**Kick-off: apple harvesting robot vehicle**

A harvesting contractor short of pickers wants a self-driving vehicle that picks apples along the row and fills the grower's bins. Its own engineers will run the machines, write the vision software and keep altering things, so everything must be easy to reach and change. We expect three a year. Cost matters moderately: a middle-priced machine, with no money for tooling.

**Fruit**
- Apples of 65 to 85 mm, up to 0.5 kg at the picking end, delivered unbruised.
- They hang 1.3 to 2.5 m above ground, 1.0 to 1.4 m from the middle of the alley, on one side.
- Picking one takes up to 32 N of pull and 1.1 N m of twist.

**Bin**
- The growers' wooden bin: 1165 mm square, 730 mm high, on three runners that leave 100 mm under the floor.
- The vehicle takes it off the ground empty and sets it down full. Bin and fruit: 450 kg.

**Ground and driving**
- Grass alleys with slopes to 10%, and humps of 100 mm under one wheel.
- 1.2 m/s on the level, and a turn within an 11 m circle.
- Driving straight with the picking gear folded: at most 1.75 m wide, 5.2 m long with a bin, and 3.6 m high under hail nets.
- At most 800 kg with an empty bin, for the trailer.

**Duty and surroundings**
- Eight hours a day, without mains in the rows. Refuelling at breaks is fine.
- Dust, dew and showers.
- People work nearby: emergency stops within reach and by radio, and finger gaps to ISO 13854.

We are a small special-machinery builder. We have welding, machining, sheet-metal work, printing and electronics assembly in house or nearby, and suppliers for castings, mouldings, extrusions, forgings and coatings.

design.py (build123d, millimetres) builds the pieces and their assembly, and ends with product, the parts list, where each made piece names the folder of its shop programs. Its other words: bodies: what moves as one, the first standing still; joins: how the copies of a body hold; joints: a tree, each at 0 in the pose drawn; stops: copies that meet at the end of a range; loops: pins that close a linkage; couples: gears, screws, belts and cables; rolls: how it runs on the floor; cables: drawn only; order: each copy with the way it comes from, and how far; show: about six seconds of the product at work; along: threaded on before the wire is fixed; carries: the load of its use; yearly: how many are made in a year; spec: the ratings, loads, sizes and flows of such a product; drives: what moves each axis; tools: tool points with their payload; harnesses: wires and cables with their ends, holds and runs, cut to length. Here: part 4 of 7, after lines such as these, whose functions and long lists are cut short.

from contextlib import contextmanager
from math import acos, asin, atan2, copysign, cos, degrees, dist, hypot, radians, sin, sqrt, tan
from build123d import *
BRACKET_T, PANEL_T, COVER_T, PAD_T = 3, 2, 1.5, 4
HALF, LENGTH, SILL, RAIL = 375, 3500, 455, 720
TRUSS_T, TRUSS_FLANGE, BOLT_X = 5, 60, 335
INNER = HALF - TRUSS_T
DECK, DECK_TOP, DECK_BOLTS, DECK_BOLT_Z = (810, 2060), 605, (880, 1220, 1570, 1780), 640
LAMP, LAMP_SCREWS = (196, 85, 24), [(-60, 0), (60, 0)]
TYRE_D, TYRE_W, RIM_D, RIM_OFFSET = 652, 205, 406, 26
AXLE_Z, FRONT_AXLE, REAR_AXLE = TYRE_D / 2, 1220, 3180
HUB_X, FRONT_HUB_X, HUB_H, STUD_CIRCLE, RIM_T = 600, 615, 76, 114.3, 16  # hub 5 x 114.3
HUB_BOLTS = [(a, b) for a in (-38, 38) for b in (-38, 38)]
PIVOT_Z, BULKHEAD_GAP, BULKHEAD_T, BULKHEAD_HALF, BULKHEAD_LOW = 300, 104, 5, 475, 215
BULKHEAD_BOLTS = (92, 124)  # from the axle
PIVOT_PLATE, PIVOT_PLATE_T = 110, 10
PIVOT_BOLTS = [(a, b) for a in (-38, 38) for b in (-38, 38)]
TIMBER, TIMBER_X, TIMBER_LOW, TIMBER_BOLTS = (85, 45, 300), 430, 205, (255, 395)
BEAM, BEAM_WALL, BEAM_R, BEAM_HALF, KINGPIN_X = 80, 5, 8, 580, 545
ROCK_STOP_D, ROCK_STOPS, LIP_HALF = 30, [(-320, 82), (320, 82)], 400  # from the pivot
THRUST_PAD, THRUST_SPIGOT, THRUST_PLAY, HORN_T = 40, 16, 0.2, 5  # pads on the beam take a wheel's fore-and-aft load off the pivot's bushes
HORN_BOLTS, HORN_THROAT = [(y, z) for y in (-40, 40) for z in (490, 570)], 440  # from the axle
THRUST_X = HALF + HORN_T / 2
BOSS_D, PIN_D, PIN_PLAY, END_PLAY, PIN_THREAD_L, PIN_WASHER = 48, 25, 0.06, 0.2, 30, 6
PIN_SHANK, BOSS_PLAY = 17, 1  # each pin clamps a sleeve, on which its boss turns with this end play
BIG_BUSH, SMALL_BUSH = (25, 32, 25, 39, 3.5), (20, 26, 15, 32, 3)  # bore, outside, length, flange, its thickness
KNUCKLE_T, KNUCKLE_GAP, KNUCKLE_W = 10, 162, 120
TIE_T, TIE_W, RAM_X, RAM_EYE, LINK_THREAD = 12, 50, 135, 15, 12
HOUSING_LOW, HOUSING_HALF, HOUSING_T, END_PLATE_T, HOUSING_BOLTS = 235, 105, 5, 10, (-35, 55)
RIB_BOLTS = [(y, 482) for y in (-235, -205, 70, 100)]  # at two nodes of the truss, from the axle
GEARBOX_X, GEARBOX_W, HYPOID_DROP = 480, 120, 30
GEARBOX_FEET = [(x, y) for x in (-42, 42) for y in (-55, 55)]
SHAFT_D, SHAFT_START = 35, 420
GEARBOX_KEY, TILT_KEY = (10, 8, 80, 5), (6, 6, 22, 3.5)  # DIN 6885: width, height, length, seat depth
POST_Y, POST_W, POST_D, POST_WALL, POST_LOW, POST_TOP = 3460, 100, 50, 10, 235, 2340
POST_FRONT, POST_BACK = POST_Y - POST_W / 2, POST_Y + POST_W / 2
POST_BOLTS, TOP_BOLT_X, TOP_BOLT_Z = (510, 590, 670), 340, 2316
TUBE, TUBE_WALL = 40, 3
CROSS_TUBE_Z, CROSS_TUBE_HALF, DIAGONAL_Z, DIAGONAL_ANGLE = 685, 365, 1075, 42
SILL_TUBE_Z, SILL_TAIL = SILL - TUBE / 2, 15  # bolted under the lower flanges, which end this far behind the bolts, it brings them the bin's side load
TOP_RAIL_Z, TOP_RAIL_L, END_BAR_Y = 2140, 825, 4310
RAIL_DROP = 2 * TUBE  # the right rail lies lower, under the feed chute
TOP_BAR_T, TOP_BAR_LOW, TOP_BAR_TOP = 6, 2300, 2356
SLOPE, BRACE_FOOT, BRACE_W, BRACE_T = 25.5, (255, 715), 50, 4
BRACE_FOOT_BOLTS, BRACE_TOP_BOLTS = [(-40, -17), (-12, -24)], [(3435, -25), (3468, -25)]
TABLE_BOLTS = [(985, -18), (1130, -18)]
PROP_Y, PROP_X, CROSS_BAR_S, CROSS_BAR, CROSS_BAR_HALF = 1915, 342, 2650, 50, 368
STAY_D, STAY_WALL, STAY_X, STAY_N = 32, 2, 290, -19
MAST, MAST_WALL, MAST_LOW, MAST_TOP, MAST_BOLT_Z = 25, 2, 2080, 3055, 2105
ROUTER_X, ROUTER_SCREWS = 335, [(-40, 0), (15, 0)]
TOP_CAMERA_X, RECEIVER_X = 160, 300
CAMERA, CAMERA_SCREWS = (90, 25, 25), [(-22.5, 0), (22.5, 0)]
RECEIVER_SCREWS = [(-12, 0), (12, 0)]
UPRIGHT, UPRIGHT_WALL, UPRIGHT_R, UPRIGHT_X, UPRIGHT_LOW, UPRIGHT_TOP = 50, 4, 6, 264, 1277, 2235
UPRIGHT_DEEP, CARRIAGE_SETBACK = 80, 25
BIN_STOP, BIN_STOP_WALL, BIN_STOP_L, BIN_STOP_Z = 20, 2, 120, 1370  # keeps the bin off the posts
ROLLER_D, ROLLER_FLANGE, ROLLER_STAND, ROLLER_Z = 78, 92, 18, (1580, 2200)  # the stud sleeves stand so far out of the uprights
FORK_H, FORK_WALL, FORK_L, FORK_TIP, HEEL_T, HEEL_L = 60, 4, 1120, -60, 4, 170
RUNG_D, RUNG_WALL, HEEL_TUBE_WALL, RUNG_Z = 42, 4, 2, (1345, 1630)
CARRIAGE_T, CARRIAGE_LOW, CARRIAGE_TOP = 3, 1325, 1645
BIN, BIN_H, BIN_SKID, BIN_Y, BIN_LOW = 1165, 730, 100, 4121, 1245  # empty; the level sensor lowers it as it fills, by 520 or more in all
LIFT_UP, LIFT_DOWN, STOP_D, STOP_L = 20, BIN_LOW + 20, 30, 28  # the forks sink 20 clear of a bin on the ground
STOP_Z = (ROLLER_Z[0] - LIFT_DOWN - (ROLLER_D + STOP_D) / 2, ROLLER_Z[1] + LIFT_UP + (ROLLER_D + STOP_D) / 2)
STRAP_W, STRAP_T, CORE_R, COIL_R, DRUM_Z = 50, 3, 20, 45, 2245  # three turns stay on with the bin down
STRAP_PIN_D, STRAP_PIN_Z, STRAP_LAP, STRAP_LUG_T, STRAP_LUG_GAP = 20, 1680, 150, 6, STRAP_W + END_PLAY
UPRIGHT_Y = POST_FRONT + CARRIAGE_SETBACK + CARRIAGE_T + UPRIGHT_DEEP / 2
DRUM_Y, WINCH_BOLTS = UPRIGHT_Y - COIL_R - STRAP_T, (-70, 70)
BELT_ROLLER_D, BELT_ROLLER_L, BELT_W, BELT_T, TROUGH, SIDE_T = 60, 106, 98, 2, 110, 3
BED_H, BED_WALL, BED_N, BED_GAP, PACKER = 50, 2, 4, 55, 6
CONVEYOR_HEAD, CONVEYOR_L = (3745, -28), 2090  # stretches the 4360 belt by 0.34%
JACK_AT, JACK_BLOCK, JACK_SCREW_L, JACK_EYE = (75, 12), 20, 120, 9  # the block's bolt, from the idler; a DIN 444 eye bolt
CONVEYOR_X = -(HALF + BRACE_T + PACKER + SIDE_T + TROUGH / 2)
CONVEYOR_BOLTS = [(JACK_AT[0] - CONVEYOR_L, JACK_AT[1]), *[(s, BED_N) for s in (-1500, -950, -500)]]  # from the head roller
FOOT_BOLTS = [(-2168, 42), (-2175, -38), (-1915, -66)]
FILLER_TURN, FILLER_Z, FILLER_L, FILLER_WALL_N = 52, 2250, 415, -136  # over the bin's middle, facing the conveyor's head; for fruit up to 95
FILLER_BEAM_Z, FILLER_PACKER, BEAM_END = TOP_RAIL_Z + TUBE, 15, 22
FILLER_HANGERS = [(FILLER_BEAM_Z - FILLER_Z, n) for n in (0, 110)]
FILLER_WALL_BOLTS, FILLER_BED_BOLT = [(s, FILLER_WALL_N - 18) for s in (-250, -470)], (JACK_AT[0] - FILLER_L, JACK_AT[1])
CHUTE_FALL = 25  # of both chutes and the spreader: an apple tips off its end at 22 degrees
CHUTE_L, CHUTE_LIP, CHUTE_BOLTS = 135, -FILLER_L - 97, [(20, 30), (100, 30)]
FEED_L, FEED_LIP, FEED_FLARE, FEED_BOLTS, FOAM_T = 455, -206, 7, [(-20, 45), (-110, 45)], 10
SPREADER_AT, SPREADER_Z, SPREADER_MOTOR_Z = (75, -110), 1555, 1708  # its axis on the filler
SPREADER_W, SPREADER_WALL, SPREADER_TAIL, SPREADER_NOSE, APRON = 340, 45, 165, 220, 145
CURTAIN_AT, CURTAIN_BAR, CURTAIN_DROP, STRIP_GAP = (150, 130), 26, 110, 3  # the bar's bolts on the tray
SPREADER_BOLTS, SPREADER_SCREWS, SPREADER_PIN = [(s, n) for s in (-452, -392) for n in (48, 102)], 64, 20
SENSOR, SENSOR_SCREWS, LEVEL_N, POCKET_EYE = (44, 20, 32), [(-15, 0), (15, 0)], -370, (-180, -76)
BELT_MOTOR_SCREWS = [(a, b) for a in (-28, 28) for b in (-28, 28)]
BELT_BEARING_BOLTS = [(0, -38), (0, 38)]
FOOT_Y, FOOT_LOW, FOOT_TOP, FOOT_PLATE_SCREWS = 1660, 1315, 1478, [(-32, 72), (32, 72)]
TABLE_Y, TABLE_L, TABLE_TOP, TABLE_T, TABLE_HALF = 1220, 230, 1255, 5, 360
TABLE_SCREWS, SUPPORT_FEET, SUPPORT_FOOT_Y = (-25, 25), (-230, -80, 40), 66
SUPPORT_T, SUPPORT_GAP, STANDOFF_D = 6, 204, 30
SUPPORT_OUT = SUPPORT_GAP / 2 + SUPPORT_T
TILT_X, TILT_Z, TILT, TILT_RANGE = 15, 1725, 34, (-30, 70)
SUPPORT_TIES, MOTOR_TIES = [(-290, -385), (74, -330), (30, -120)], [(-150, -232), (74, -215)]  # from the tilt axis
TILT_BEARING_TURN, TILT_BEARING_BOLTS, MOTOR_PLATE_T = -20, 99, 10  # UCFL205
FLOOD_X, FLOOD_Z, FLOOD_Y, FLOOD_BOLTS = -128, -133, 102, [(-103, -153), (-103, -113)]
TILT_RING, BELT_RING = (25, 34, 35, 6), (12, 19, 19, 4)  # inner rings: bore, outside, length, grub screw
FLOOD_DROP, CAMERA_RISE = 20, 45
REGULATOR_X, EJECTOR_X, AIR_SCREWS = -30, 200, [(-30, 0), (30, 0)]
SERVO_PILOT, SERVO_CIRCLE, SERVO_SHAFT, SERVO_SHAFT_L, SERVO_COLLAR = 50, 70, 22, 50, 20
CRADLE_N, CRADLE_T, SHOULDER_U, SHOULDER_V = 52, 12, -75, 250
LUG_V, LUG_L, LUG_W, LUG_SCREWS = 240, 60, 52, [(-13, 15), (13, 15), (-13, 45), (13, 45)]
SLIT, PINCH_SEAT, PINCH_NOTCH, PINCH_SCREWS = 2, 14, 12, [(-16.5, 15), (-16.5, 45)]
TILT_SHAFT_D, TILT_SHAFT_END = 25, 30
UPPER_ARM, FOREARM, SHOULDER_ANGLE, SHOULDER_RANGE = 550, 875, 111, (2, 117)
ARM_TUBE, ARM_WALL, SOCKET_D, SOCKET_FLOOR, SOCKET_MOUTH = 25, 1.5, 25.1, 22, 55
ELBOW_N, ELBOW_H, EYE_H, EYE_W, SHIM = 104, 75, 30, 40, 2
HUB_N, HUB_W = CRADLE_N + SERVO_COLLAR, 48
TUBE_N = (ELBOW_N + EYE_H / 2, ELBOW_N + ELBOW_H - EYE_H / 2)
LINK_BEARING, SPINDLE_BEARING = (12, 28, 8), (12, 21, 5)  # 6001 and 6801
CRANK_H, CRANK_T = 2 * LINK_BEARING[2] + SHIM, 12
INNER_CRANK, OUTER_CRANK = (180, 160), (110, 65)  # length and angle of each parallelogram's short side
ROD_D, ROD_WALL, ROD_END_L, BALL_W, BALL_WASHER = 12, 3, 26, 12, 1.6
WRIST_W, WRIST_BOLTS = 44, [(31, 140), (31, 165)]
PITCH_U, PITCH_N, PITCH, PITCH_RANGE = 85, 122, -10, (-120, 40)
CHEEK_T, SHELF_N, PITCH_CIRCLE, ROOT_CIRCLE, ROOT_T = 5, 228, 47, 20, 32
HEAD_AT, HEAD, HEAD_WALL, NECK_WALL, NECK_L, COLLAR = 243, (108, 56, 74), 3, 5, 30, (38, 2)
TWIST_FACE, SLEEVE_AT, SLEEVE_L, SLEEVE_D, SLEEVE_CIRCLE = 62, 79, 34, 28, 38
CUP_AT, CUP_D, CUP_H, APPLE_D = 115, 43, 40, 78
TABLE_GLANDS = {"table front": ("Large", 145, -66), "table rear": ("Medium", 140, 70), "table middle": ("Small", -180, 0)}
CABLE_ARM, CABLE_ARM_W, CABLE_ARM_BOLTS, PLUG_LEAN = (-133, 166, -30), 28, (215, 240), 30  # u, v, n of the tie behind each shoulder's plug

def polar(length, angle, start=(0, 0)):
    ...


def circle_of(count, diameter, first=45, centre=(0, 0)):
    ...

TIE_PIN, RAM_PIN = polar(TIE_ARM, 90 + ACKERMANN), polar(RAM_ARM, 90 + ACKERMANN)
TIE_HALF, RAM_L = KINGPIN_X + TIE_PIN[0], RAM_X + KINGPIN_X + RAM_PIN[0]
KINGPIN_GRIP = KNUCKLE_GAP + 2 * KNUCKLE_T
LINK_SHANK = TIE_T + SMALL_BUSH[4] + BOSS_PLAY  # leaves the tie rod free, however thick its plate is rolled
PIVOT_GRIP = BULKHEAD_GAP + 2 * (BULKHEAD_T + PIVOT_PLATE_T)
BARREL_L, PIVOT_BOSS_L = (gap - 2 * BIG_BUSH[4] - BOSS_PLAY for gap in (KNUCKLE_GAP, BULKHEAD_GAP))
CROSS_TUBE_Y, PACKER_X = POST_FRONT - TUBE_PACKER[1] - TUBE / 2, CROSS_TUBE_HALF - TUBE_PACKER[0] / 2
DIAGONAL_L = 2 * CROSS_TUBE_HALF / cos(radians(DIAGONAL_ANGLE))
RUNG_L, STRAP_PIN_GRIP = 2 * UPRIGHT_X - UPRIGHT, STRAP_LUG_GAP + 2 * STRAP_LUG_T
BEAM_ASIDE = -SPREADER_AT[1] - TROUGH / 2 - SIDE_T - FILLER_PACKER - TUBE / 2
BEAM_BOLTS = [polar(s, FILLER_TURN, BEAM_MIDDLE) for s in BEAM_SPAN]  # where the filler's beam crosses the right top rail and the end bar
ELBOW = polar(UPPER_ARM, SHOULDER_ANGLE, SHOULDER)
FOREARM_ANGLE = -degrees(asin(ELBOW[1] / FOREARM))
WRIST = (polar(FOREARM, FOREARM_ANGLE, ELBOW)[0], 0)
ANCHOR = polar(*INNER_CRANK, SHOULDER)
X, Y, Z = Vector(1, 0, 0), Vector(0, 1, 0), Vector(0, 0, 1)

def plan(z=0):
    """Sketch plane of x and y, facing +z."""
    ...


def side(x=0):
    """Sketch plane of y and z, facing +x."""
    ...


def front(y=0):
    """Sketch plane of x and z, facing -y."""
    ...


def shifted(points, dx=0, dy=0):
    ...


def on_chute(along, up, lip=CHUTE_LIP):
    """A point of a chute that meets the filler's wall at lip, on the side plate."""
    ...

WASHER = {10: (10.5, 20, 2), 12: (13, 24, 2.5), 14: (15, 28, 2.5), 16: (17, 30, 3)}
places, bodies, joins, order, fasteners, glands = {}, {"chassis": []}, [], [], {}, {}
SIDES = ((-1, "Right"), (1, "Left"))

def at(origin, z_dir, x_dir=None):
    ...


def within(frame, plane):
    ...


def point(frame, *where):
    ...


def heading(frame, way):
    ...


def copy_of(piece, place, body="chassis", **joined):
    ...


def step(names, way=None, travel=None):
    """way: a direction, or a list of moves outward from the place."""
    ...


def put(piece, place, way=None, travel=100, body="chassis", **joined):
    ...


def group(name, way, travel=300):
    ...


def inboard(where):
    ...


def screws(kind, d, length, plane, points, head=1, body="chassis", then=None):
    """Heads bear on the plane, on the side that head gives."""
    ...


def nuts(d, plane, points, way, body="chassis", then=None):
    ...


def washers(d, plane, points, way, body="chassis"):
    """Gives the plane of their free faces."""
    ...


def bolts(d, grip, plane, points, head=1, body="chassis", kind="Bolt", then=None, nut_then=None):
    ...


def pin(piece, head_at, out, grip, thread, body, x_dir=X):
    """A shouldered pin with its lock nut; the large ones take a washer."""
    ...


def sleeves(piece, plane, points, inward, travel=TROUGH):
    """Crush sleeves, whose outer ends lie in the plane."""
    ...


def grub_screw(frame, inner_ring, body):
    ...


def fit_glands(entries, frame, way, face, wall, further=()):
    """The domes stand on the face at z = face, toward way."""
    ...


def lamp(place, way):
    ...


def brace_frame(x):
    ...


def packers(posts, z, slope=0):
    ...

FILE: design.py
def build_rear_frame():
    sill_bolts = [(x, CROSS_TUBE_Y) for x in (-BOLT_X, BOLT_X)]
    with group("rear frame", Y, 200):
        posts = step([copy_of("Post", Pos(way * INNER, POST_Y, POST_LOW) * Rot(0, 0, 90 - 90 * way)) for way in (-1, 1)])
        for piece, z in (("Sill tube", SILL_TUBE_Z), ("Cross tube", CROSS_TUBE_Z)):
            put(piece, Pos(0, CROSS_TUBE_Y, z), -Y, weld=packers(posts, z))  # TIG, as all the aluminium
        rise = Vector(cos(radians(DIAGONAL_ANGLE)), 0, sin(radians(DIAGONAL_ANGLE)))
        put("Diagonal", at(Vector(0, CROSS_TUBE_Y, DIAGONAL_Z) - rise * DIAGONAL_L / 2, rise, Y.cross(rise)), -Y, weld=packers(posts, DIAGONAL_Z, DIAGONAL_ANGLE))
        for post, way in zip(posts, (-1, 1)):
            rail = put("Top rail", at((way * (INNER - TUBE / 2), POST_BACK, TOP_RAIL_Z - RAIL_DROP * (way < 0)), way * Z, way * X), Y, weld=post)
            put("Gusset" if way > 0 else "Dropped gusset", Pos(min(way * INNER, way * HALF), POST_Y, TOP_RAIL_Z), way * X, weld=[post, rail])
    sleeves("Rail sleeve", plan(SILL - TUBE), sill_bolts, 1)
    bolts(8, TRUSS_T + TUBE, plan(SILL + TRUSS_T), sill_bolts, then=lambda where: [*inboard(where), Y * 200])
    braces = []
    for way, hand in SIDES:
        bolts(10, POST_WALL + TRUSS_T, side(way * (INNER - POST_WALL)), [(POST_Y, z) for z in POST_BOLTS], -way)
        braces.append(put(f"{hand} brace", brace_frame(way * (HALF + BRACE_T)), way * X))
        bolts(8, BRACE_T + TRUSS_T, Plane(brace_frame(way * (HALF + BRACE_T))), BRACE_FOOT_BOLTS + BRACE_TOP_BOLTS, way)
        put("Brace post", at((way * PROP_X, PROP_Y, RAIL), Z, Y), way * X, weld=[braces[-1], f"{hand} truss-1"])
    frame = brace_frame(0)
    up = heading(frame, Y)
    bar = put("Cross bar", frame * Pos(CROSS_BAR_S, BRACE_T - BRACE_W + CROSS_BAR / 2), up, weld=braces)
    put("Stay", frame * at((CROSS_BAR_S + CROSS_BAR / 2, STAY_N, STAY_X), (1, 0, -1), (-1, 0, -1)), up, weld=[bar, braces[0]])


def wheel_frame(way, y):
    return at((way * (FRONT_HUB_X if y == FRONT_AXLE else HUB_X), y, AXLE_Z), way * X, Z)


def hub(way, y, carrier, wheel):
    frame = wheel_frame(way, y)
    unit = [copy_of("Hub carrier", frame, carrier), copy_of("Hub flange", frame, wheel)]
    if y == FRONT_AXLE:
        with group(f"{wheel} hub", way * X, 40):
            step(unit)
            pin("Stub axle", frame.position, -way * X, HUB_H, 16, wheel, Z)
    else:
        step(unit, way * X, 40)
    screws("Bolt", 12, 25, Plane(frame).offset(-KNUCKLE_T), HUB_BOLTS, -1, carrier)


def bushes(boss_copy, centre, axis, length):
    for way in (-1, 1):
        put("Kingpin bush", at(Vector(centre) + axis * (way * length / 2), axis * way), axis * way, 40, "axle", press=boss_copy)


ARM_TOP = AXLE_Z - KNUCKLE_GAP / 2
RAM_BASE = Vector(RAM_X, FRONT_AXLE + RAM_PIN[1], ARM_TOP + 1.5 * RAM_EYE + END_PLAY / 2)
TIE_Z = ARM_TOP - KNUCKLE_T - SMALL_BUSH[4] - BOSS_PLAY / 2


def bulkhead(piece, way):
    face = FRONT_AXLE + way * BULKHEAD_GAP / 2
    with group(piece.lower(), [way * Y * 60, -Z * 200]):
        put(piece, Pos(0, face, PIVOT_Z) * Rot(0, 0, 90 + 90 * way))
        put("Pivot plate", at((0, face + way * BULKHEAD_T, PIVOT_Z), way * Y, X), way * Y)
        bolts(10, BULKHEAD_T + PIVOT_PLATE_T, front(face), shifted(PIVOT_BOLTS, 0, PIVOT_Z), way)
        if way < 0:
            step([copy_of("Timber stop", Pos(x, face - BULKHEAD_T - TIMBER[1] / 2, TIMBER_LOW)) for x in (-TIMBER_X, TIMBER_X)], -Y, 60)
            bolts(8, TIMBER[1] + BULKHEAD_T, front(face - BULKHEAD_T - TIMBER[1]), [(x, z) for x in (-TIMBER_X, TIMBER_X) for z in TIMBER_BOLTS])
    bolts(8, BULKHEAD_T + TRUSS_T, plan(SILL + TRUSS_T), [(x, FRONT_AXLE + way * y) for x in (-BOLT_X, BOLT_X) for y in BULKHEAD_BOLTS],
          then=lambda where: [Z * 20, *inboard(where), Y * (DECK[0] - 100 - where.Y), Z * 400])


def build_front_axle():
    bulkhead("Rear bulkhead", 1)
    with group("axle beam", [-Y * 60, -Z * 200]):
        beam = put("Axle beam", Pos(0, FRONT_AXLE, PIVOT_Z), body="axle")
        pivot = put("Pivot boss", at((0, FRONT_AXLE, PIVOT_Z), Y), Y, 120, "axle", weld=beam)  # MIG, as all the steel
        barrels = step([copy_of("Kingpin barrel", Pos(way * KINGPIN_X, FRONT_AXLE, AXLE_Z), "axle", weld=beam) for way in (-1, 1)], Z, 120)
        put("Ram bracket", Pos(RAM_X, FRONT_AXLE, PIVOT_Z - BEAM / 2 - TIE_T), -Z, 40, "axle", weld=beam)
        bushes(pivot, (0, FRONT_AXLE, PIVOT_Z), Y, PIVOT_BOSS_L)
        for barrel, way in zip(barrels, (-1, 1)):
            bushes(barrel, (way * KINGPIN_X, FRONT_AXLE, AXLE_Z), Z, BARREL_L)
            step([copy_of("Thrust pad", at((x, FRONT_AXLE + way * BEAM / 2, PIVOT_Z), way * Y), "axle", press=beam) for x in (-THRUST_X, THRUST_X)], way * Y, 20)
    put("Pivot sleeve", at((0, FRONT_AXLE - BULKHEAD_GAP / 2 - BULKHEAD_T, PIVOT_Z), Y), -Y, 130)
    bulkhead("Front bulkhead", -1)
    stops = shifted(ROCK_STOPS, 0, PIVOT_Z)
    for x, z in stops:
        put("Rock stop", at((x, FRONT_AXLE - BULKHEAD_GAP / 2, z), Y), [X * copysign(76, x), Z * 200])
    bolts(12, BULKHEAD_GAP + 2 * BULKHEAD_T, front(FRONT_AXLE - BULKHEAD_GAP / 2 - BULKHEAD_T), stops)
    for way in (-1, 1):
        put("Horn plate", Pos(way * THRUST_X - HORN_T / 2, FRONT_AXLE), [way * X * 6, Z * 250, way * X * 200])
        bolts(10, HORN_T + TRUSS_T, side(way * (HALF + HORN_T)), shifted(HORN_BOLTS, FRONT_AXLE), way)
    pin("Pivot pin", (0, FRONT_AXLE - PIVOT_GRIP / 2, PIVOT_Z), -Y, PIVOT_GRIP, 16, "chassis")
    for way, hand in SIDES:
        body = f"{hand.lower()} knuckle"
        put("Kingpin sleeve", Pos(way * KINGPIN_X, FRONT_AXLE, ARM_TOP), Z, 170, body)
        with group(body, way * X, 150):
            put(f"{hand} knuckle", Pos(way * KINGPIN_X, FRONT_AXLE, AXLE_Z), body=body)
            hub(way, FRONT_AXLE, body, f"{hand.lower()} front wheel")
        pin("Kingpin", (way * KINGPIN_X, FRONT_AXLE, AXLE_Z + KINGPIN_GRIP / 2), Z, KINGPIN_GRIP, 16, body)
    with group("tie rod", -Z, 100):
        rod = put("Tie rod", Pos(0, FRONT_AXLE + TIE_PIN[1], TIE_Z - TIE_T), body="tie rod")
        step([copy_of("Tie rod bush", Pos(x, FRONT_AXLE + TIE_PIN[1], TIE_Z), "tie rod", press=rod) for x in (-TIE_HALF, TIE_HALF)], Z, 20)
    shank = RAM_EYE + END_PLAY
    for way, hand in SIDES:
        pin("Link pin", (way * TIE_HALF, FRONT_AXLE + TIE_PIN[1], ARM_TOP - KNUCKLE_T - LINK_SHANK), -Z, LINK_SHANK + KNUCKLE_T, LINK_THREAD, f"{hand.lower()} knuckle")
    put("Ram boss", Pos(RAM_X - RAM_L, RAM_BASE.Y, ARM_TOP), Z, 40, "right knuckle")
    step([copy_of("Steering ram", at(RAM_BASE, Z, -X), "ram"), copy_of("Steering rod", at(RAM_BASE, Z, -X), "ram rod")], [Z * 20, Y * 150])
    pin("Link pin", RAM_BASE + Z * (LINK_SHANK - shank / 2), Z, LINK_SHANK + TIE_T, LINK_THREAD, "axle")
    put("Ram pin", Pos(RAM_BASE + Z * shank / 2 - X * RAM_L), Z, 70, "right knuckle")
    spot = [(RAM_X - RAM_L, RAM_BASE.Y)]
    nuts(LINK_THREAD, washers(LINK_THREAD, plan(ARM_TOP - KNUCKLE_T), spot, -1, "right knuckle"), spot, -1, "right knuckle")


def build_rear_axle():
    with group("rear axle", -Z, 230):
        housing = put("Axle housing", Pos(0, REAR_AXLE, AXLE_Z))
        for way in (-1, 1):
            put("Axle end plate", Pos(way * (HUB_X - END_PLATE_T / 2) - END_PLATE_T / 2, REAR_AXLE, AXLE_Z), way * X, 30, weld=housing)
            put("Axle rib", Pos(way * (HALF + HOUSING_T / 2) - HOUSING_T / 2, REAR_AXLE, AXLE_Z), -Y, 220, weld=housing)
        for way, hand in SIDES:
            wheel, x = f"{hand.lower()} rear wheel", way * GEARBOX_X
            shaft_at = wheel_frame(way, REAR_AXLE) * Pos(0, 0, SHAFT_START - HUB_X)
            motor_at = at((x, REAR_AXLE - 116, AXLE_Z + HYPOID_DROP), -Y, -way * X)
            hub(way, REAR_AXLE, "chassis", wheel)
            step([copy_of("Wheel gearbox", Pos(x, REAR_AXLE, AXLE_Z)), copy_of("Wheel motor", motor_at), copy_of("Wheel brake", motor_at * Pos(0, 0, 170)),
                  copy_of("Gearbox sleeve", shaft_at, wheel)], -Y, 250)
            with group(f"{hand.lower()} drive shaft", [-way * X * 360, -Y * 200]):
                shaft = put("Drive shaft", shaft_at, body=wheel)
                put("Gearbox key", shaft_at * Pos(SHAFT_D / 2 - GEARBOX_KEY[3], 0, GEARBOX_X - SHAFT_START), Z, 20, wheel, press=shaft)
            put("Pin washer", wheel_frame(way, REAR_AXLE) * Pos(0, 0, HUB_H), way * X, 40, wheel)
            nuts(16, Plane(wheel_frame(way, REAR_AXLE)).offset(HUB_H + PIN_WASHER), [(0, 0)], 1, wheel)
            feet = shifted(GEARBOX_FEET, x, REAR_AXLE)
            step([copy_of("Gearbox shim", Pos(*foot, HOUSING_LOW + HOUSING_T)) for foot in feet], -Y, 200)
            screws("Bolt", 10, 30, washers(10, plan(HOUSING_LOW), feet, -1), feet, -1)
    bolts(10, TRUSS_T + HOUSING_T, plan(SILL + TRUSS_T), [(x, REAR_AXLE + y) for x in (-BOLT_X, BOLT_X) for y in HOUSING_BOLTS], then=inboard,
          nut_then=lambda where: [-Y * 350])
    for way in (-1, 1):
        bolts(10, HOUSING_T + TRUSS_T, side(way * (HALF + HOUSING_T)), shifted(RIB_BOLTS, REAR_AXLE), way)


def build_wheels():
    for end, y in (("front", FRONT_AXLE), ("rear", REAR_AXLE)):
        for way, hand in SIDES:
            wheel, face = f"{hand.lower()} {end} wheel", wheel_frame(way, y) * Pos(0, 0, HUB_H)
            step([copy_of("Wheel rim", face, wheel), copy_of("Tyre", face * Pos(0, 0, -RIM_OFFSET), wheel)], way * X, 250)
            step([copy_of("Wheel nut", face * Pos(*p, RIM_T), wheel) for p in circle_of(5, STUD_CIRCLE, 0)], way * X, 80)

def build_lift():
    forks, heel, seat = [], UPRIGHT_Y + UPRIGHT_DEEP / 2, BIN_LOW + BIN_SKID - PAD_T
    with group("carriage", [Z * 820, Y * 900]):
        rung = put("Rung", at((-RUNG_L / 2, UPRIGHT_Y, RUNG_Z[1]), X), body="carriage")
        for way in (-1, 1):
            put("Strap lug", Pos((way * (STRAP_LUG_GAP + STRAP_LUG_T) - STRAP_LUG_T) / 2, UPRIGHT_Y, RUNG_Z[1]), way * X, RUNG_L / 2, "carriage", weld=rung)
        uprights = [put("Upright", Pos(way * UPRIGHT_X, UPRIGHT_Y, UPRIGHT_LOW), way * X, 60, "carriage", weld=rung) for way in (-1, 1)]
        for upright, way in zip(uprights, (-1, 1)):
            forks.append(put("Fork", at((way * UPRIGHT_X, heel, seat - FORK_H / 2), Y, Z), Y, 60, "carriage", weld=upright))
            for face in (-1, 1):
                put("Heel plate", Pos(way * UPRIGHT_X + (face * (UPRIGHT + HEEL_T) - HEEL_T) / 2, heel, seat), face * X, 30, "carriage", weld=[upright, forks[-1]])
            put("Bin stop", Pos(way * UPRIGHT_X, heel + BIN_STOP / 2, BIN_STOP_Z), Y, 30, "carriage", weld=upright)
            step([copy_of("Stud sleeve", at((way * (UPRIGHT_X - UPRIGHT / 2), POST_Y, z), way * X), "carriage", weld=upright) for z in ROLLER_Z], way * X, 80)
        put("Heel tube", at((HEEL_T - RUNG_L / 2, UPRIGHT_Y, RUNG_Z[0]), X), -Y, 80, "carriage", weld=["Heel plate-2", "Heel plate-3"])
        put("Carriage plate", Pos(0, UPRIGHT_Y - UPRIGHT_DEEP / 2, CARRIAGE_LOW), -Y, 40, "carriage", weld=uprights)
        for fork, way in zip(forks, (-1, 1)):
            put("Fork pad", Pos(way * UPRIGHT_X, heel, seat), Z, 20, "carriage", glue=fork)
        for way, hand in SIDES:
            gauge = washers(16, side(way * (UPRIGHT_X + UPRIGHT / 2 + ROLLER_STAND)), [(POST_Y, z) for z in ROLLER_Z], way, "carriage")  # they shim the flanges to the posts
            for z, level in zip(ROLLER_Z, ("lower", "upper")):
                place = at(gauge.from_local_coords((POST_Y, z)), way * X)
                step([copy_of("Lift roller stud", place, "carriage"), copy_of("Lift roller", place, f"{hand.lower()} {level} roller")], way * X, 105)
            nuts(16, side(way * (UPRIGHT_X - UPRIGHT / 2)), [(POST_Y, z) for z in ROLLER_Z], -way, "carriage")
    with group("mast", X, 60):
        mast = put("Mast", Pos(HALF + MAST / 2, POST_Y, MAST_LOW))
        put("Mast plate", Pos(ROUTER_X, POST_Y, MAST_TOP), Z, 20, weld=mast)
        sleeves("Mast sleeve", side(HALF + MAST), [(POST_Y, z) for z in (MAST_BOLT_Z, STOP_Z[1])], -1)
        put("Router", Pos(ROUTER_X, POST_Y, MAST_TOP + 3), Z, 20)
        screws("Cap screw", 4, 10, plan(MAST_TOP), shifted(ROUTER_SCREWS, ROUTER_X, POST_Y), -1)
    bolts(8, POST_WALL + TRUSS_T + MAST, side(HALF + MAST), [(POST_Y, MAST_BOLT_Z)], nut_then=lambda where: [-Y * 31, -X * 150])
    for way in (-1, 1):
        for z, outside in zip(STOP_Z, (0, TRUSS_T + MAST * (way > 0))):
            put("Lift stop", at((way * (INNER - POST_WALL), POST_Y, z), -way * X), Z if outside else -way * X, 130)
            bolts(8, outside + POST_WALL + STOP_L, side(way * (INNER + outside)), [(POST_Y, z)], way)
    with group("top bar", Z, 250):
        put("Top bar", Pos(0, POST_Y, TOP_BAR_TOP))
        put("Camera", Pos(TOP_CAMERA_X, POST_Y, TOP_BAR_TOP), Z, 30)
        screws("Cap screw", 6, 12, plan(TOP_BAR_TOP - TOP_BAR_T), [(TOP_CAMERA_X, POST_Y)], -1)
        put("Satellite receiver", Pos(RECEIVER_X, POST_Y, TOP_BAR_TOP), Z, 30)
        screws("Cap screw", 4, 12, plan(TOP_BAR_TOP - TOP_BAR_T), shifted(RECEIVER_SCREWS, RECEIVER_X, POST_Y), -1)
        step([copy_of("Winch", Pos(0, DRUM_Y, DRUM_Z)), copy_of("Winch drum", at((0, DRUM_Y, DRUM_Z), X), "drum"),
              copy_of("Strap coil", at((-STRAP_W / 2, DRUM_Y, DRUM_Z), X), "drum")], -Z, 80)
        screws("Bolt", 10, 25, plan(TOP_BAR_TOP), [(x, UPRIGHT_Y) for x in WINCH_BOLTS])
    for way in (-1, 1):
        bolts(8, TOP_BAR_T + POST_WALL, front(POST_Y + way * (POST_W / 2 + TOP_BAR_T)), [(x, TOP_BOLT_Z) for x in (-TOP_BOLT_X, TOP_BOLT_X)], -way,
              nut_then=lambda where: [*inboard(where), -Z * 50, -Y * 150])
    # The strap pulls straight on its eye: 50 kN is 10 times the laden carriage's 4.85 kN, and 7 times the winch's rating.
    order.append({"put": [copy_of("Strap", Pos(0, UPRIGHT_Y, STRAP_PIN_Z), "carriage")], "in_place": "threaded"})
    put("Strap pin", at((-STRAP_PIN_GRIP / 2, UPRIGHT_Y, STRAP_PIN_Z), -X, Y), -X, 100, "carriage")
    spot = [(UPRIGHT_Y, STRAP_PIN_Z)]
    nuts(LINK_THREAD, washers(LINK_THREAD, side(STRAP_PIN_GRIP / 2), spot, 1, "carriage"), spot, 1, "carriage")
    put("End bar", Pos(0, END_BAR_Y, TOP_RAIL_Z - TUBE), Y, 60)
    for way in (-1, 1):
        corner, seam = [(way * (INNER - TUBE / 2), END_BAR_Y)], TOP_RAIL_Z - TUBE + way * TUBE / 2
        for inward in (-1, 1):
            sleeves("Rail sleeve", plan(seam - inward * TUBE), corner, inward)
        bolts(8, 2 * TUBE, plan(seam + TUBE), corner)


def bearing(kind, place, way, housing, outer_body, inner_body):
    return step([copy_of(f"{kind} bearing outer", place, outer_body, press=housing), copy_of(f"{kind} bearing inner", place, inner_body)], way, 35)


CONVEYOR = brace_frame(CONVEYOR_X) * Pos(*CONVEYOR_HEAD)
BIN_MIDDLE = Pos(0, BIN_Y) * Rot(0, 0, FILLER_TURN)
FILLER = BIN_MIDDLE * at((-SPREADER_AT[0], -SPREADER_AT[1], FILLER_Z), Y, Z)
FILLER_BEAM = BIN_MIDDLE * Pos(0, BEAM_ASIDE, FILLER_BEAM_Z)


def belt_unit(name, frame, length, driven_side, other_side, bed_n, bed_bolts, inward):
    across, half, head, tail = heading(frame, Z), TROUGH / 2, f"{name.lower()} roller", f"{name.lower()} idler"
    put(driven_side, frame * Pos(0, 0, -half - SIDE_T))
    step([copy_of("Belt motor", frame * Pos(0, 0, -half - SIDE_T) * Rot(0, 0, 90 - 90 * inward)), copy_of("Belt motor shaft", frame * Pos(0, 0, -half - SIDE_T), head)], -across, 60)
    screws("Button screw", 5, 12, within(frame, plan(-half)), BELT_MOTOR_SCREWS)
    put("Drive roller", frame, across, 60, head)
    screws("Set screw", 6, 20, within(frame, side(25)), [(0, 14 - BELT_ROLLER_L / 2)], 1, head)
    with group(tail, across, 60):
        idler = put("Idler roller", frame * Pos(-length, 0), body=tail)
        axle = put("Idler axle", frame * Pos(-length, 0), across, 130)
        for way in (-1, 1):
            rings = bearing("Link", frame * at((-length, 0, way * (BELT_ROLLER_L / 2 - LINK_BEARING[2])), way * Z), across * way, idler, tail, "chassis")
            joins.append([rings[1], axle, "press"])
    with group(f"{name.lower()} bed", across, 60):
        put(f"{name} bed", frame * Pos(0, bed_n))
        sleeves("Bed sleeve", within(frame, plan(-inward * half)), bed_bolts, inward)
    put(f"{name} belt", frame, across, 150)
    put(other_side, frame * Pos(0, 0, half), across, 60)
    step([copy_of("Belt bearing", frame * Pos(0, 0, half + SIDE_T) * Rot(0, 0, 90)),
          copy_of("Belt bearing ring", frame * Pos(0, 0, half + SIDE_T + 1), head)], across, 40)
    grub_screw(frame * Pos(0, 0, half + SIDE_T + 1), BELT_RING, head)
    bolts(5, SIDE_T + 6, within(frame, plan(half)), BELT_BEARING_BOLTS, -1, kind="Button screw", then=lambda where: [])


def jacks(idler, packing=0):
    """On each side a jack screw pushes the idler's axle out along its slot, and the axle's bolt then clamps it. packing: what else lies on the second side."""
    (s, n), across, along = JACK_AT, heading(idler, Z), heading(idler, X)
    for way, wall in ((-1, SIDE_T), (1, SIDE_T + packing)):
        face = TROUGH / 2 + wall
        screw = idler * Pos(0, 0, way * (face + PACKER + JACK_EYE / 2))
        put("Conveyor spacer", idler * at((0, 0, way * face), way * Z), way * across, 20)
        with group(f"jack {len(places.get('Jack screw', ())) + 1}", way * across, 30):
            put("Jack screw", screw)
            put("Thin nut", screw * at((s - JACK_BLOCK / 2, 0, 0), -X, Y), along, 70)
            put("Jack block", idler * Pos(s, 0, way * (face + JACK_BLOCK / 2)) * Rot(0, 90 - 90 * way, 0), along, 70)
            put("Thin nut", screw * at((s + JACK_BLOCK / 2, 0, 0), X, Y), along, 70)
        screws("Bolt", 8, wall + PACKER + JACK_EYE + 12, within(screw, plan(way * JACK_EYE / 2)), [(0, 0)], way)
    outside = TROUGH / 2 + SIDE_T + JACK_BLOCK
    bolts(8, 2 * outside + packing, within(idler, plan(-outside)), [(s, n)], -1)


def build_conveyor():
    outside = within(CONVEYOR, plan(-TROUGH / 2 - SIDE_T))
    step([copy_of("Conveyor spacer", CONVEYOR * Pos(*spot, TROUGH / 2 + SIDE_T)) for spot in ((-CONVEYOR_L, 0), *CONVEYOR_BOLTS)], -X, 30)
    with group("conveyor", -X, 200):
        belt_unit("Conveyor", CONVEYOR, CONVEYOR_L, "Conveyor outer side", "Conveyor inner side", BED_N, CONVEYOR_BOLTS, 1)
        for z, plate in ((-TROUGH / 2, "Conveyor outer side-1"), (TROUGH / 2 - 4, "Conveyor inner side-1")):
            put("Conveyor pad", CONVEYOR * Pos(0, 0, z), heading(CONVEYOR, Y), 60, glue=plate)
        foot = Pos(CONVEYOR_X, FOOT_Y, FOOT_LOW)
        put("Conveyor foot", foot, -heading(CONVEYOR, X), 350)
        for way in (-1, 1):
            bolts(6, SIDE_T + 4, within(CONVEYOR, plan(way * TROUGH / 2)), FOOT_BOLTS, -way, kind="Button screw", then=lambda where: [])
        put("Foot plate", foot * Pos(0, -8), -Y, 20)
        screws("Tapping screw", 3.5, 9.5, within(foot, front(-10)), FOOT_PLATE_SCREWS)
    bolts(8, TROUGH + 2 * SIDE_T + PACKER + BRACE_T, outside, CONVEYOR_BOLTS[1:], -1)
    jacks(CONVEYOR * Pos(-CONVEYOR_L, 0), PACKER + BRACE_T)


def build_spreader():
    shelf = BIN_MIDDLE * Pos(0, 0, SPREADER_MOTOR_Z)
    motor, tray_at = shelf * at((0, 0, 0), -Z, -Y), BIN_MIDDLE * Pos(0, 0, SPREADER_Z) * Rot(0, CHUTE_FALL, 0)
    with group("spreader drive", -heading(FILLER, Z), 60):
        put("Spreader bracket", shelf)
        step([copy_of("Spreader motor", motor), copy_of("Spreader shaft", shelf * Rot(180, 0, 0), "spreader")], Z, 40)
        screws("Button screw", 5, 12, within(motor, plan(BRACKET_T)), BELT_MOTOR_SCREWS)
    bolts(5, SIDE_T + BRACKET_T, within(FILLER, plan(-TROUGH / 2)), SPREADER_BOLTS, kind="Button screw", then=lambda where: [])
    with group("spreader", -Z, 60):
        tray_copy = put("Spreader", tray_at * Pos(0, 0, -PANEL_T), body="spreader")
        put("Spreader pad", tray_at, Z, 60, "spreader", glue=tray_copy)
        put("Spreader hub", BIN_MIDDLE * Pos(0, 0, SPREADER_Z), heading(tray_at, Z), 30, "spreader")
        bolts(5, 6 + PANEL_T, within(tray_at, plan(6)), circle_of(4, SPREADER_SCREWS), 1, "spreader", "Button screw")
        plumb = tray_at * Pos(CURTAIN_AT[0], 0, CURTAIN_AT[1] - PANEL_T) * Rot(0, -CHUTE_FALL, 0)
        with group("curtain", Z, 150):
            put("Curtain", plumb * Pos(-CURTAIN_BAR / 2, 0), -heading(plumb, X), 20, "spreader", glue=put("Curtain bar", plumb, body="spreader"))
        for way in (-1, 1):
            bolts(5, 2 * PANEL_T, within(plumb, front(way * (SPREADER_W / 2 - 2 * PANEL_T))), [(0, 0)], way, "spreader", "Button screw")
    bolts(4, 24, within(shelf, front(-12)), [(0, -SPREADER_PIN)], 1, "spreader", "Cap screw")


def through_sides(spots, further):
    """Button heads lie inside the filler, where the fruit passes."""
    for way in (-1, 1):
        bolts(5, PANEL_T + SIDE_T, within(FILLER, plan(way * (TROUGH / 2 - PANEL_T))), spots, -way, kind="Button screw", then=lambda where: further)


def build_filler():
    """The belt waits with a flap at the feed chute's lip, and steps on by one flap when the pocket eye sees fruit on it.
    The sensor on the beam looks down at the fruit, and the winch lowers the bin as it fills."""
    outside, hung, across = within(FILLER, plan(TROUGH / 2 + SIDE_T)), SIDE_T + FILLER_PACKER + TUBE, heading(FILLER, Z)
    chute, feed = (FILLER * at((*on_chute(0, 0, lip), 0), (*polar(1, CHUTE_FALL), 0), (*polar(1, CHUTE_FALL + 90), 0)) for lip in (CHUTE_LIP, FEED_LIP))
    with group("filler", [Z * 300, -X * 40 - Y * 210, Z * 800]):
        belt_unit("Filler", FILLER, FILLER_L, "Filler inner side", "Filler outer side", 0, [FILLER_HANGERS[0], FILLER_BED_BOLT], -1)
        jacks(FILLER * Pos(-FILLER_L, 0))
        put("Range sensor", FILLER * Pos(*POCKET_EYE, TROUGH / 2 + SIDE_T), across, 30)
        screws("Button screw", 4, 10, within(FILLER, plan(TROUGH / 2)), shifted(SENSOR_SCREWS, *POCKET_EYE), -1, then=lambda where: [])
        with group("chute", -Z, 80):
            put("Chute pad", chute * Pos(0, 0, PANEL_T), Z, 60, glue=put("Chute", chute))
        through_sides([on_chute(*p) for p in reversed(CHUTE_BOLTS)], [-heading(chute, X) * 200])
        put("Filler wall", FILLER * Pos(0, FILLER_WALL_N), -heading(FILLER, Y), 80)
        through_sides(FILLER_WALL_BOLTS, [])
        with group("feed chute", -heading(feed, X), 150):
            put("Feed pad", feed * Pos(0, 0, PANEL_T), Z, 90, glue=put("Feed chute", feed))
        bolts(5, PANEL_T + SIDE_T, within(feed, front(PANEL_T - TROUGH / 2)), FEED_BOLTS, -1, kind="Button screw", then=lambda where: [])
        build_spreader()
        put("Filler packer", FILLER * Pos(*FILLER_HANGERS[0], -TROUGH / 2 - SIDE_T - FILLER_PACKER / 2), -across, 80)
        with group("filler beam", -across, 80):
            put("Filler beam", FILLER_BEAM)
            put("Range sensor", FILLER_BEAM * Pos(LEVEL_N, -(TUBE + SENSOR[1]) / 2, -TUBE / 2), -across, 30)
            screws("Cap screw", 4, 50, within(FILLER_BEAM, front(TUBE / 2)), shifted(SENSOR_SCREWS, LEVEL_N), -1)
            sleeves("Rail sleeve", within(FILLER, plan(-TROUGH / 2 - hung)), FILLER_HANGERS, 1)
            sleeves("Rail sleeve", plan(FILLER_BEAM_Z + TUBE / 2), BEAM_BOLTS, -1)
        bolts(8, SIDE_T + TROUGH + hung, outside, FILLER_HANGERS[:1])
        bolts(8, hung, within(FILLER, plan(-TROUGH / 2)), FILLER_HANGERS[1:], then=lambda where: [heading(FILLER, Y) * 100])
    for spot, tubes, way in zip(BEAM_BOLTS, (4, 3), (-X, Y)):
        for k in range(2, tubes):
            put("Beam spacer", Pos(*spot, FILLER_BEAM_Z + TUBE / 2 - k * TUBE), way, 60)
        sleeves("Rail sleeve", plan(FILLER_BEAM_Z + TUBE / 2 - tubes * TUBE), [spot], 1, TUBE + 5)
        bolts(8, tubes * TUBE, plan(FILLER_BEAM_Z + TUBE / 2), [spot])


CRADLE = at((TILT_X, TABLE_Y, TILT_Z), (sin(radians(TILT)), 0, cos(radians(TILT))), (-cos(radians(TILT)), 0, sin(radians(TILT))))
U, N = heading(CRADLE, X), heading(CRADLE, Z)
WRIST_FRAME = CRADLE * Pos(*WRIST)
WAND = WRIST_FRAME * Pos(PITCH_U, 0, PITCH_N) * Rot(0, -PITCH, 0)
HEAD_FRAME = WAND * Pos(HEAD_AT, 0)
SPINDLE = HEAD_FRAME * at((SLEEVE_AT, 0, 0), X, Z)
AIM = heading(WAND, X)
FRUIT = point(HEAD_FRAME, CUP_AT + CUP_H + sqrt(APPLE_D ** 2 - (CUP_D - 2.4) ** 2) / 2, 0, 0)
TILT_SERVO = CRADLE * at((0, -SUPPORT_OUT - SUPPORT_GAP - MOTOR_PLATE_T, 0), Y, Z)


def upper_arm_frame(way):
    return CRADLE * Pos(SHOULDER_U, way * SHOULDER_V) * Rot(0, 0, way * SHOULDER_ANGLE)


def forearm_frame(way):
    return CRADLE * Pos(ELBOW[0], way * ELBOW[1]) * Rot(0, 0, way * FOREARM_ANGLE)


def servo(case, shaft, plate_t, fixed, moving):
    step([copy_of("Servo gearhead", case, fixed), copy_of("Servo motor", case, fixed), copy_of("Servo shaft", shaft, moving)], -heading(case, Z), 70)
    screws("Cap screw", 6, 20, within(case, plan(plate_t)), circle_of(4, SERVO_CIRCLE), 1, fixed)


def build_pedestal():
    for way, hand in SIDES:
        put(f"{hand} table cheek", Pos(way * HALF, TABLE_Y, TABLE_TOP - TABLE_T), Z, 200)
        bolts(8, BRACE_T + TABLE_T, Plane(brace_frame(way * (HALF + BRACE_T))), TABLE_BOLTS, way)
    with group("table", Z, 100):
        put("Table", Pos(0, TABLE_Y, TABLE_TOP))
        fit_glands(TABLE_GLANDS, places["Table"][0], 1, 0, TABLE_T)
    bolts(8, 2 * TABLE_T, plan(TABLE_TOP), [(x, TABLE_Y + y) for x in (-BOLT_X, BOLT_X) for y in TABLE_SCREWS], nut_then=inboard)
    for piece, x in (("Filter regulator", REGULATOR_X), ("Ejector", EJECTOR_X)):
        put(piece, Pos(x, TABLE_Y, TABLE_TOP), Z)
        screws("Cap screw", 5, 12, plan(TABLE_TOP - TABLE_T), shifted(AIR_SCREWS, x, TABLE_Y), -1, then=lambda where: [-Z * 60])
    with group("supports", Z, 500):
        step([copy_of("Standoff", at((TILT_X + x, TABLE_Y - SUPPORT_GAP / 2, TILT_Z + z), Y)) for x, z in SUPPORT_TIES])
        for way, piece in ((-1, "Front support"), (1, "Rear support")):
            put(piece, Pos(TILT_X, TABLE_Y + way * SUPPORT_OUT, TILT_Z), way * Y)
            screws("Bolt", 10, 30, front(TABLE_Y + way * SUPPORT_OUT), shifted(SUPPORT_TIES, TILT_X, TILT_Z), -way)
        step([copy_of("Standoff", at((TILT_X + x, TABLE_Y + SUPPORT_OUT, TILT_Z + z), Y)) for x, z in MOTOR_TIES], Y, 30)
        screws("Bolt", 10, 30, front(TABLE_Y + SUPPORT_GAP / 2), shifted(MOTOR_TIES, TILT_X, TILT_Z))
    bolts(8, SUPPORT_T + TABLE_T, plan(TABLE_TOP + SUPPORT_T), [(TILT_X + x, TABLE_Y + y) for x in SUPPORT_FEET for y in (-SUPPORT_FOOT_Y, SUPPORT_FOOT_Y)],
          nut_then=lambda where: [-Z * 60])
    shaft = put("Tilt shaft", CRADLE * at((0, 0, 0), Y, Z), -Y, 500, "cradle")
    ears = circle_of(2, TILT_BEARING_BOLTS, TILT_BEARING_TURN, (TILT_X, TILT_Z))
    for way in (-1, 1):
        face = front(TABLE_Y + way * SUPPORT_OUT)
        seat = at((TILT_X, TABLE_Y + way * SUPPORT_OUT, TILT_Z), way * Y, (cos(radians(TILT_BEARING_TURN)), 0, sin(radians(TILT_BEARING_TURN))))
        step([copy_of("Tilt bearing", seat), copy_of("Tilt bearing ring", seat * Pos(0, 0, 2), "cradle")], way * Y, 200)
        grub_screw(seat * Pos(0, 0, 2), TILT_RING, "cradle")
        bolts(14, SUPPORT_T + 14 + WASHER[14][2], washers(14, face.offset(-way * 14), ears, -way), ears, -way)
        put("Tilt key", CRADLE * at((0, -way * (LUG_V + TILT_SHAFT_END / 2), SERVO_SHAFT / 2 - TILT_KEY[3]), Y, Z), N, 20, "cradle", press=shaft)
        put("Cradle lug", CRADLE * at((0, -way * LUG_V, 0), -way * Y, Z), way * Y, 60, "cradle", clamp=shaft)
    plate = at(TILT_SERVO.position, -Y, X)
    with group("tilt drive", Y, 80):
        put("Motor plate", plate)
        servo(plate * Rot(0, 0, -90), TILT_SERVO, MOTOR_PLATE_T, "chassis", "cradle")
    joins.append(["Cradle lug-2", "Servo shaft-1", "clamp"])
    for lug in places["Cradle lug"]:
        screws("Cap screw", 6, 30, within(lug, front(PINCH_SEAT)), PINCH_SCREWS, -1, "cradle")
    screws("Bolt", 10, 35, washers(10, Plane(plate), MOTOR_TIES, -1), MOTOR_TIES, -1)
    for way, end in ((-1, "front"), (1, "rear")):
        y, x, z = TABLE_Y + way * SUPPORT_OUT, TILT_X + FLOOD_X, TILT_Z + FLOOD_Z
        with group(f"{end} floodlamp", -X, 150):
            put("Flood bracket", Pos(x, y, z) * Rot(90 + 90 * way, 0, 0))
            lamp(at((x, y + way * FLOOD_Y, z - FLOOD_DROP), -X, -way * Y), -X)
            screws("Button screw", 5, 12, side(x + 3), shifted(LAMP_SCREWS, y + way * FLOOD_Y, z - FLOOD_DROP))
            if way < 0:
                put("Camera", Pos(x - CAMERA[1] / 2, y - 55, z + CAMERA_RISE - CAMERA[2] / 2) * Rot(0, 0, -90), -X, 40)
                screws("Cap screw", 4, 10, side(x + 3), shifted(CAMERA_SCREWS, y - 55, z + CAMERA_RISE))
        bolts(6, 3 + SUPPORT_T, front(y + way * 3), shifted(FLOOD_BOLTS, TILT_X, TILT_Z), -way)
    with group("cradle", N, 300):
        put("Cradle", CRADLE * Pos(0, 0, CRADLE_N), body="cradle")
        for way, end in ((1, "front"), (-1, "rear")):
            servo(CRADLE * Pos(SHOULDER_U, way * SHOULDER_V, CRADLE_N) * Rot(0, 0, -90 * way), upper_arm_frame(way) * Pos(0, 0, CRADLE_N), CRADLE_T, "cradle", f"{end} upper arm")
            arm = CRADLE * Pos(CABLE_ARM[0], 0) * Rot(0, 0, 90 - 90 * way)
            put("Cable arm", arm, -U, 60, "cradle")
            bolts(5, CRADLE_T + BRACKET_T, within(arm, plan(CRADLE_N + CRADLE_T)), [(0, b) for b in CABLE_ARM_BOLTS], 1, "cradle", "Cap screw")
    screws("Bolt", 8, 30, within(CRADLE, plan(CRADLE_N + CRADLE_T)), [(a, way * (LUG_V + b)) for way in (-1, 1) for a, b in LUG_SCREWS], 1, "cradle")


def bearing_pair(frame, low, high, spacer, housing, outer_body, inner_body):
    """Two 6001 bearings whose outer faces lie at low and high, with a spacer between their inner rings."""
    bearing("Link", frame * Pos(0, 0, low), -N, housing, outer_body, inner_body)
    put(spacer, frame * Pos(0, 0, low + LINK_BEARING[2]), N, 90, inner_body)
    bearing("Link", frame * Pos(0, 0, high - LINK_BEARING[2]), N, housing, outer_body, inner_body)


ELBOW_TOP, CRANK_TOP = ELBOW_N + ELBOW_H, ELBOW_N - SHIM
FOREARM_N = {1: ELBOW_TOP + SHIM, -1: CRANK_TOP - EYE_H}
INNER_ROD = CRADLE * Pos(*ANCHOR, CRANK_TOP + BALL_WASHER + BALL_W / 2) * Rot(0, 0, SHOULDER_ANGLE)
OUTER_ROD = CRADLE * Pos(*polar(*OUTER_CRANK, ELBOW), CRANK_TOP - CRANK_T - BALL_WASHER - BALL_W / 2) * Rot(0, 0, FOREARM_ANGLE)
ABOUT_TURN = Rot(0, 0, 180)


def parallel_rod(piece, frame, length, way, ball_bodies):
    body = piece.lower()
    for x, ball_body in zip((0, length), ball_bodies):
        put("Ball washer", frame * at((x, 0, -way * BALL_W / 2), -way * Z), N * way, 10, ball_body)
    with group(body, [N * way * 2, -U * way * 80]):
        put(piece, frame * at((ROD_END_L, 0, 0), X), body=body)
        for end, ball_body in zip((frame, frame * Pos(length, 0) * ABOUT_TURN), ball_bodies):
            put("Thin nut", end * at((ROD_END_L, 0, 0), -X, Y), -heading(end, X), 20, body)
            step([copy_of("Rod end", end, body), copy_of("Rod end ball", end, ball_body)], -heading(end, X), 30)


def build_linkage():
    for way, end in ((1, "front"), (-1, "rear")):
        upper, fore, frame = f"{end} upper arm", f"{end} forearm", upper_arm_frame(way)
        out, elbow = heading(frame, X), frame * Pos(UPPER_ARM, 0)
        with group(upper, N, 60):
            hub_copy = put("Shoulder hub", frame * Pos(0, 0, HUB_N), body=upper)
            tubes = step([copy_of("Upper arm tube", frame * at((SOCKET_FLOOR, 0, n), X), upper, glue=hub_copy) for n in TUBE_N], out, 50)  # epoxy
            housing = put("Elbow block", elbow * Pos(0, 0, ELBOW_N) * ABOUT_TURN, out, 50, upper, glue=tubes)
            bearing_pair(elbow, ELBOW_N, ELBOW_TOP, "Bearing spacer", housing, upper, fore)
        seat = CRADLE_N + SERVO_SHAFT_L + 1
        put("Hub washer", frame * Pos(0, 0, seat), N, 100, upper)
        screws("Cap screw", 8, 20, within(frame, plan(seat + 4)), [(0, 0)], 1, upper)
        put("Bearing shim", elbow * Pos(0, 0, ELBOW_TOP), N, 20, fore)
        put("Bearing shim", elbow * Pos(0, 0, CRANK_TOP), -N, 20, fore)
        frame = forearm_frame(way) * Pos(0, 0, FOREARM_N[way])
        with group(fore, [N * way, -Y * way * 400]):
            first = put("Forearm end", frame, body=fore)
            tube = put("Forearm tube", frame * at((SOCKET_FLOOR, 0, EYE_H / 2), X), heading(frame, X), 50, fore, glue=first)
            last = put("Forearm end" if way > 0 else "Forearm eye", frame * Pos(FOREARM, 0) * ABOUT_TURN, heading(frame, X), 50, fore, glue=tube)
            if way < 0:
                bearing_pair(WRIST_FRAME, CRANK_TOP - CRANK_H, CRANK_TOP, "Bearing shim", last, fore, "front forearm")
        if way > 0:
            with group("bell crank", -N, 40):
                crank = put("Bell crank", CRADLE * Pos(*ELBOW, CRANK_TOP - CRANK_H), body="bell crank")
                bearing_pair(elbow, CRANK_TOP - CRANK_H, CRANK_TOP, "Bearing shim", crank, "bell crank", fore)
            long_pin(elbow)
        else:
            pin("Short arm pin", point(elbow, 0, 0, FOREARM_N[-1]), -N, EYE_H + ELBOW_H + 2 * SHIM, 10, fore, U)
    cheek = WRIST_FRAME * Pos(PITCH_U, -WRIST_W / 2, PITCH_N)
    root = WAND * at((0, -ROOT_T / 2, 0), Y, X)
    put("Bearing shim", WRIST_FRAME * Pos(0, 0, CRANK_TOP), U, 60, "front forearm")
    with group("wrist block", U, 80):
        housing = put("Wrist block", WRIST_FRAME * Pos(0, 0, ELBOW_N), body="wrist")
        bearing_pair(WRIST_FRAME, ELBOW_N, ELBOW_TOP, "Bearing spacer", housing, "wrist", "front forearm")
    put("Bearing shim", WRIST_FRAME * Pos(0, 0, ELBOW_TOP), U, 60, "front forearm")
    long_pin(WRIST_FRAME)
    with group("pitch drive", Y, 120):
        put("Wrist cheek", cheek, body="wrist")
        put("Camera", WRIST_FRAME * Pos(0, 45 - WRIST_W / 2, SHELF_N) * Rot(0, 0, 90), N, 30, "wrist")
        screws("Cap screw", 6, 12, within(WRIST_FRAME, plan(SHELF_N - CHEEK_T)), [(0, 45 - WRIST_W / 2)], -1, "wrist")
        step([copy_of("Pitch actuator", cheek * at((0, -CHEEK_T, 0), Y, X), "wrist"), copy_of("Pitch output", WAND * at((0, -WRIST_W / 2 - CHEEK_T, 0), Y, X), "wand")], Y, 40)
        screws("Cap screw", 3, 10, within(cheek, front()), circle_of(4, PITCH_CIRCLE), -1, "wrist")
    put("Wrist lever", WRIST_FRAME * Pos(0, WRIST_W / 2, CRANK_TOP - CRANK_T), -Y, 40, "wrist")
    bolts(6, WRIST_W + 2 * CHEEK_T, within(WRIST_FRAME, front(WRIST_W / 2 + CHEEK_T)), WRIST_BOLTS, -1, "wrist", "Cap screw")
    with group("wand", [-Y * 4, AIM * 120]):
        build_head()
        put("Wand root", root, -AIM, 50, "wand", glue=put("Wand", WAND * at((SOCKET_FLOOR, 0, 0), X, Y), -AIM, 50, "wand", glue="Head housing-1"))
    screws("Cap screw", 4, 40, within(root, plan(ROOT_T)), circle_of(4, ROOT_CIRCLE), 1, "wand")
    put("Anchor post", CRADLE * Pos(*ANCHOR, CRADLE_N + CRADLE_T), N, 60, "cradle")
    parallel_rod("Inner rod", INNER_ROD, UPPER_ARM, 1, ("cradle", "bell crank"))
    bolts(8, CRANK_TOP + BALL_WASHER + BALL_W - CRADLE_N, within(INNER_ROD, plan(BALL_W / 2)), [(0, 0)], 1, "cradle")
    bolts(8, BALL_W + BALL_WASHER + CRANK_T, within(INNER_ROD, plan(BALL_W / 2)), [(UPPER_ARM, 0)], 1, "bell crank")
    parallel_rod("Outer rod", OUTER_ROD, FOREARM, -1, ("bell crank", "wrist"))
    bolts(8, BALL_W + BALL_WASHER + CRANK_T, within(OUTER_ROD, plan(-BALL_W / 2)), [(0, 0)], -1, "bell crank")
    bolts(8, BALL_W + BALL_WASHER + CHEEK_T, within(OUTER_ROD, plan(-BALL_W / 2)), [(FOREARM, 0)], -1, "wrist")


def long_pin(frame):
    put("Bearing shim", frame * Pos(0, 0, CRANK_TOP - CRANK_H - SHIM), -N, 20, "front forearm")
    pin("Long arm pin", point(frame, 0, 0, FOREARM_N[1] + EYE_H), N, EYE_H + ELBOW_H + CRANK_H + 3 * SHIM, 10, "front forearm", U)
